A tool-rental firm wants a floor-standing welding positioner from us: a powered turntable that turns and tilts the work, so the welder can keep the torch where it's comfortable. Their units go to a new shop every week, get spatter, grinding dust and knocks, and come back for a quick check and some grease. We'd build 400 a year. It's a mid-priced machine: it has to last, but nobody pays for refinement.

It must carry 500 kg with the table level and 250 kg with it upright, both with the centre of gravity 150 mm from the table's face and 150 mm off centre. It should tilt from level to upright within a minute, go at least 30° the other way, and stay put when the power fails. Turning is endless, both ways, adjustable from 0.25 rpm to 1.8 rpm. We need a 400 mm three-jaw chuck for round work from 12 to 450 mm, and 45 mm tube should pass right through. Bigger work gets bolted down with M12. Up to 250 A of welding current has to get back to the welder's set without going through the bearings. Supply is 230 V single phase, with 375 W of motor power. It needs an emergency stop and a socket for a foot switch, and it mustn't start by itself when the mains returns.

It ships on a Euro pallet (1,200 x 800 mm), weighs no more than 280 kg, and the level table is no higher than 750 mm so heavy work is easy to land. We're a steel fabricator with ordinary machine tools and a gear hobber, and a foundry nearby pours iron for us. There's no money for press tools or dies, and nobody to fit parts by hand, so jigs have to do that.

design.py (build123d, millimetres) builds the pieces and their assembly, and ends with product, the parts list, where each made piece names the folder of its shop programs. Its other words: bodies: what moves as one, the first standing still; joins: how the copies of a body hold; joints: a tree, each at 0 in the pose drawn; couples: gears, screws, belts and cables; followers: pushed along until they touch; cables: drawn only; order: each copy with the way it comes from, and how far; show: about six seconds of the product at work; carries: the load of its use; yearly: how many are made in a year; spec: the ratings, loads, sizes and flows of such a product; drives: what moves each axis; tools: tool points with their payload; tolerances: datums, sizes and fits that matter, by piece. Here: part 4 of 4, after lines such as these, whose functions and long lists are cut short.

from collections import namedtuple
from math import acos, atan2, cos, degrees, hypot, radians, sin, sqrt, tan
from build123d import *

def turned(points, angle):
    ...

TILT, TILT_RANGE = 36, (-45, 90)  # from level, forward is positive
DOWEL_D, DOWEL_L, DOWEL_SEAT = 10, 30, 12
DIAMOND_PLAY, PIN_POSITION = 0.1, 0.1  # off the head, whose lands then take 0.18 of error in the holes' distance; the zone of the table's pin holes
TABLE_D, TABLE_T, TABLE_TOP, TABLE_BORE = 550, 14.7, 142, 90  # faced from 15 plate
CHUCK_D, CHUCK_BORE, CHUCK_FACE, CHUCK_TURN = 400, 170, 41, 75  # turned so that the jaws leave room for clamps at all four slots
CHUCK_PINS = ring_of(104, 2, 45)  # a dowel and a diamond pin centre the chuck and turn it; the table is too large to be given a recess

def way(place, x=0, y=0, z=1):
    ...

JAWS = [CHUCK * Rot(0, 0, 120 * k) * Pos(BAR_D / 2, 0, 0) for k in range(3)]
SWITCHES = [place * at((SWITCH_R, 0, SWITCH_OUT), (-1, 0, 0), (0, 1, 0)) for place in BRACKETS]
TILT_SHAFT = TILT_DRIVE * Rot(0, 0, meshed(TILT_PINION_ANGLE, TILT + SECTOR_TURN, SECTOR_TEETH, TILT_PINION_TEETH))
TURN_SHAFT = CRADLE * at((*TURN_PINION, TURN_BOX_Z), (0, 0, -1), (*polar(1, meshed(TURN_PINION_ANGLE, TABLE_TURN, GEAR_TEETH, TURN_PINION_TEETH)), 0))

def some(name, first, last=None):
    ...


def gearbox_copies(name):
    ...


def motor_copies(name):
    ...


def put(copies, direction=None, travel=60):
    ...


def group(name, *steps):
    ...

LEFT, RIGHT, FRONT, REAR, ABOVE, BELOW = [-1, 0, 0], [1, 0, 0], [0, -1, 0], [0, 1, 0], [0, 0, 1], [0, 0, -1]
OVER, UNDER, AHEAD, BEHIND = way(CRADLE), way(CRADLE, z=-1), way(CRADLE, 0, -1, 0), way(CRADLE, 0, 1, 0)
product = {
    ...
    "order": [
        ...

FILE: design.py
        group("cradle",
              put("Deck-1"),
              put("Left cheek-1", LEFT),
              put("Right cheek-1", RIGHT),
              put("Rear wall-1", BEHIND),
              put(some("Gear guard", 2), OVER),
              put(some("Cradle stop", 2), LEFT),
              group("housing", put("Spindle housing-1"), put(["Upper bearing cup-1", "Upper bearing cone-1"], OVER), put(["Lower bearing cup-1", "Lower bearing cone-1"], UNDER), put("Spindle seal-1", OVER)),
              put("@housing", OVER, 160),
              put(some("Housing screw", 6), OVER),
              put("Grease nipple-1", RIGHT, 20),
              group("table drive", put(gearbox_copies("Table")), put(motor_copies("Table"), AHEAD), put(some("Motor screw", 5, 8), AHEAD, 240)),
              put("@table drive", UNDER, 180),
              put(some("Gearbox screw", 5, 8), OVER),
              group("table pinion", put("Table pinion-1"), put("Key-2", way(TURN_SHAFT, 1, 0, 0), 20)),
              put("@table pinion", OVER, 130),
              put("End washer-2", UNDER, 80),
              put("Lock washer-4", UNDER, 80),
              put("End screw-2", UNDER, 90),
              group("spindle", put("Spindle-1"), put(some("Flange dowel", 2), OVER), put("Table gear-1", UNDER, 200), put(some("Gear screw", 6), UNDER)),
              put("@spindle", OVER, 200),
              put("Grease ring-1", UNDER),
              put("Tab washer-1", UNDER),
              put("Lock nut-1", UNDER),
              put(["Sector dowel-1", "Diamond pin-1"], RIGHT),
              put("Sector-1", RIGHT),
              put(some("Sector screw", 4), RIGHT),
              group("front", put("Front panel-1"), put("Guard-1", OVER, 80), put(some("Guard screw", 2), AHEAD), put("Brush holder-1", OVER, 80), put(some("Holder screw", 2), AHEAD),
                    *[put(piece, BEHIND) for piece in ("Return stud-1", "Stud nut-1", "Return lug-1", *some("Pigtail lug", 2), "Stud washer-1", "Stud nut-2")]),
              put("@front", AHEAD),
              put(some("Panel screw", 4), AHEAD),
              put("Hood-1", OVER, 80),
              put(some("Hood screw", 2), OVER),
              put(some("Brush spring", 2), OVER, 80),
              put(some("Brush", 2), OVER),
              group("floor", put("Cradle floor-1"), put("Floor tube-1", OVER), put(some("Gland", 2), UNDER), put(some("Gland nut", 2), OVER)),
              put("@floor", UNDER),
              put(some("Floor screw", 4), UNDER)),
        put("@cradle", ABOVE, 400),
        put("Trunnion-1", RIGHT),
        put("Trunnion-2", LEFT),
        put(some("Trunnion screw", 4), RIGHT, 90),
        put(some("Trunnion screw", 5, 8), LEFT, 90),
        *[step for k, side in ((1, RIGHT), (2, LEFT)) for step in (put([f"Flange bearing-{k}", f"Flange bearing ring-{k}"], side), put(some("Bearing washer", 4 * k - 3, 4 * k), side), put(some("Bearing screw", 4 * k - 3, 4 * k), side))],
        put("Trunnion cap-1", RIGHT),
        put("Lock washer-1", RIGHT),
        put("Cap screw-1", RIGHT),
        *[step for k, place in enumerate(SWITCHES, 1) for step in (
            put(f"Switch bracket-{k}", LEFT),
            put(some("Bracket screw", 2 * k - 1, 2 * k), LEFT, 80),
            group(f"limit {k}", put([f"Limit switch-{k}", f"Limit plunger-{k}"])),
            put(f"@limit {k}", way(place, z=-1), 40),
            {"put": [f"Switch nut-{k}"], "path": [way(place, z=33), [-40, 0, 0]]})],
        put("Cam pin-1", LEFT),
        put("Limit cam-1", LEFT),
        put("Lock washer-2", LEFT),
        put("Cap screw-2", LEFT),
        put(some("Jack screw", 2), BELOW, 45),
        group("tilt drive",
              put([*gearbox_copies("Tilt"), "Rating plate-1"]),
              put("Gearbox plate-1", LEFT),
              put(some("Gearbox screw", 4), LEFT),
              group("tilt pinion", put("Tilt pinion-1"), put("Key-1", way(TILT_SHAFT, 1, 0, 0), 20)),
              put("@tilt pinion", LEFT, 140),
              put("End washer-1", RIGHT),
              put("Lock washer-3", RIGHT),
              put("End screw-1", RIGHT),
              put([*motor_copies("Tilt"), "Tilt brake-1"], REAR),
              put(some("Motor screw", 4), REAR, 250)),
        put("@tilt drive", RIGHT, 120),
        put(some("Plate washer", 4), RIGHT, 130),
        put(some("Plate screw", 4), RIGHT, 150),
        put("Pinion guard-1", LEFT),
        put(some("Pinion guard screw", 2), LEFT),
        put("Earth lug-1", LEFT),
        put("Toothed washer-1", LEFT),
        put("Earth screw-1", LEFT),
        group("control box",
              put("Control box-1"),
              put(some("Box tab", 2), RIGHT),
              put(some("Standoff", 6), BELOW),
              put("Drive board-1", ABOVE, 150),
              put(some("Board screw", 6), ABOVE, 150),
              put(some("Gland", 3, 4), BELOW),
              put(some("Gland nut", 3, 4), ABOVE, 30),
              put("Gland-5", ABOVE),
              put("Gland nut-5", BELOW, 30)),
        put("@control box", LEFT),
        put(some("Toothed washer", 3, 6), LEFT, 170),
        put(some("Box screw", 4), LEFT, 170),
        put("Power supply-1", LEFT, 170),
        put(some("Supply screw", 2), LEFT, 170),
        put("Mains inlet-1", REAR),
        put(some("Inlet screw", 2), REAR),
        put("Pedal socket-1", REAR),
        put("Pedal socket nut-1", FRONT, 20),
        *[put([f"Cam switch-{k}", f"Cam switch plate-{k}", f"Cam switch handle-{k}"], FRONT) for k in (1, 2)],
        put(["Selector-1", "Selector knob-1"], FRONT),
        {"put": ["Contact block-1"], "path": [[0, 25, 0], [0, 0, 130], [-160, 0, 0]]},
        *[{"put": [f"Cam switch block-{k}"], "path": [[0, 25, 0], [0, 0, 70], [-160, 0, 0]]} for k in (1, 2)],
        {"put": ["Potentiometer-1", "Potentiometer shaft-1"], "path": [[0, 25, 0], [-80, 0, 0]]},
        put("Potentiometer nut-1", FRONT),
        put(["Speed knob-1", "Speed knob cap-1"], FRONT),
        group("lid", put("Box lid-1"), put("Lid earth stud-1", RIGHT, 160), put(some("Lid gasket", 2), RIGHT, 160), put(["Stop button-1", "Stop mushroom-1"], LEFT), put(["Start button-1", "Start cap-1"], LEFT), put(some("Contact block", 2, 3), RIGHT),
              *[put(piece, RIGHT) for piece in ("Earth nut-1", "Earth lug-2", "Toothed washer-2", "Earth nut-2")]),
        put("@lid", LEFT, 170),
        put(some("Lid screw", 4), ABOVE),
        put(some("Lid screw", 5, 6), BELOW),
        group("switch cover", put("Cover band-1"), put("Cover face-1", LEFT)),
        put("@switch cover", LEFT, 100),
        put("Cover screw-1", FRONT),
        put("Cover screw-2", REAR),
        group("table", put("Table-1"), put("Return ring-1", UNDER), put(some("Ring screw", 6), UNDER)),
        put("@table", OVER),
        put(some("Table screw", 6), OVER),
        group("chuck",
              put("Chuck body-1"),
              put("Oiler-1", OVER),
              put(["Chuck dowel-1", "Diamond pin-2"], UNDER),
              *[step for k, place in enumerate(JAWS, 1) for step in (
                  group(f"jaw {k}", put(f"Base jaw-{k}"), put(f"Top jaw-{k}", OVER), put(some("Jaw screw", 2 * k - 1, 2 * k), UNDER)),
                  put(f"@jaw {k}", way(place, 1, 0, 0), 200))],
              group("scroll", put("Scroll-1"), put(some("Chuck lever", 2), UNDER), put(some("Lever screw", 4), UNDER)),
              put("@scroll", UNDER),
              put("Back ring-1", UNDER),
              put(some("Back ring screw", 3), UNDER)),
        put("@chuck", OVER),
        put(some("Chuck bolt", 3), OVER, 140),
        put("Work bar-1", OVER, 150),
    ],
    "show": [
        {"move": {"start button": 3}, "seconds": 0.2},
        {"move": {"start button": 0}, "seconds": 0.1},
        {"move": {"tilt switch": 45, "tilt": -TILT}, "seconds": 0.7},
        {"move": {"tilt switch": 0, "scroll": 300, "work": 150}, "seconds": 0.7},
        {"move": {"scroll": 0, "work": 0}, "seconds": 0.7},
        {"move": {"tilt switch": -45, "tilt": TILT_RANGE[1] - TILT}, "seconds": 1.1},
        {"move": {"tilt switch": 0, "table switch": 45, "speed knob": -90}, "seconds": 0.3},
        {"move": {"rotation": 360}, "seconds": 1.8, "steady": True},
        {"move": {"table switch": 0, "tilt switch": 45, "tilt": TILT_RANGE[0] - TILT}, "seconds": 1.2},
        {"move": {"tilt switch": -45, "tilt": 0}, "seconds": 0.8},
        {"move": {"tilt switch": 0}, "seconds": 0.2},
    ],
    # The table's jig has hardened bushes and locates in the bore, so that the chuck's two pins go in and centre it
    "tolerances": {"Table": {"datums": [[0, TABLE_D / 4, TABLE_T], [TABLE_BORE / 2, 0, TABLE_T / 2]],
                             "features": [{"at": [*p, TABLE_T - 3], "d": DOWEL_D, "size": "H7", "position": PIN_POSITION} for p in turned(CHUCK_PINS, CHUCK_TURN)]}},
    "carries": [{"on": ["Chuck body-1"], "newtons": 4905}],
    "spec": {
        "grams": 249300,
        "volts": 230,
        "watts": 375,
        # 250 kg with the table upright, 150 from its face and 150 off centre; tilt carries table and chuck as well
        "loads": [{"joint": "tilt", "newton_metres": 930}, {"joint": "rotation", "newton_metres": 370}],
    },
}
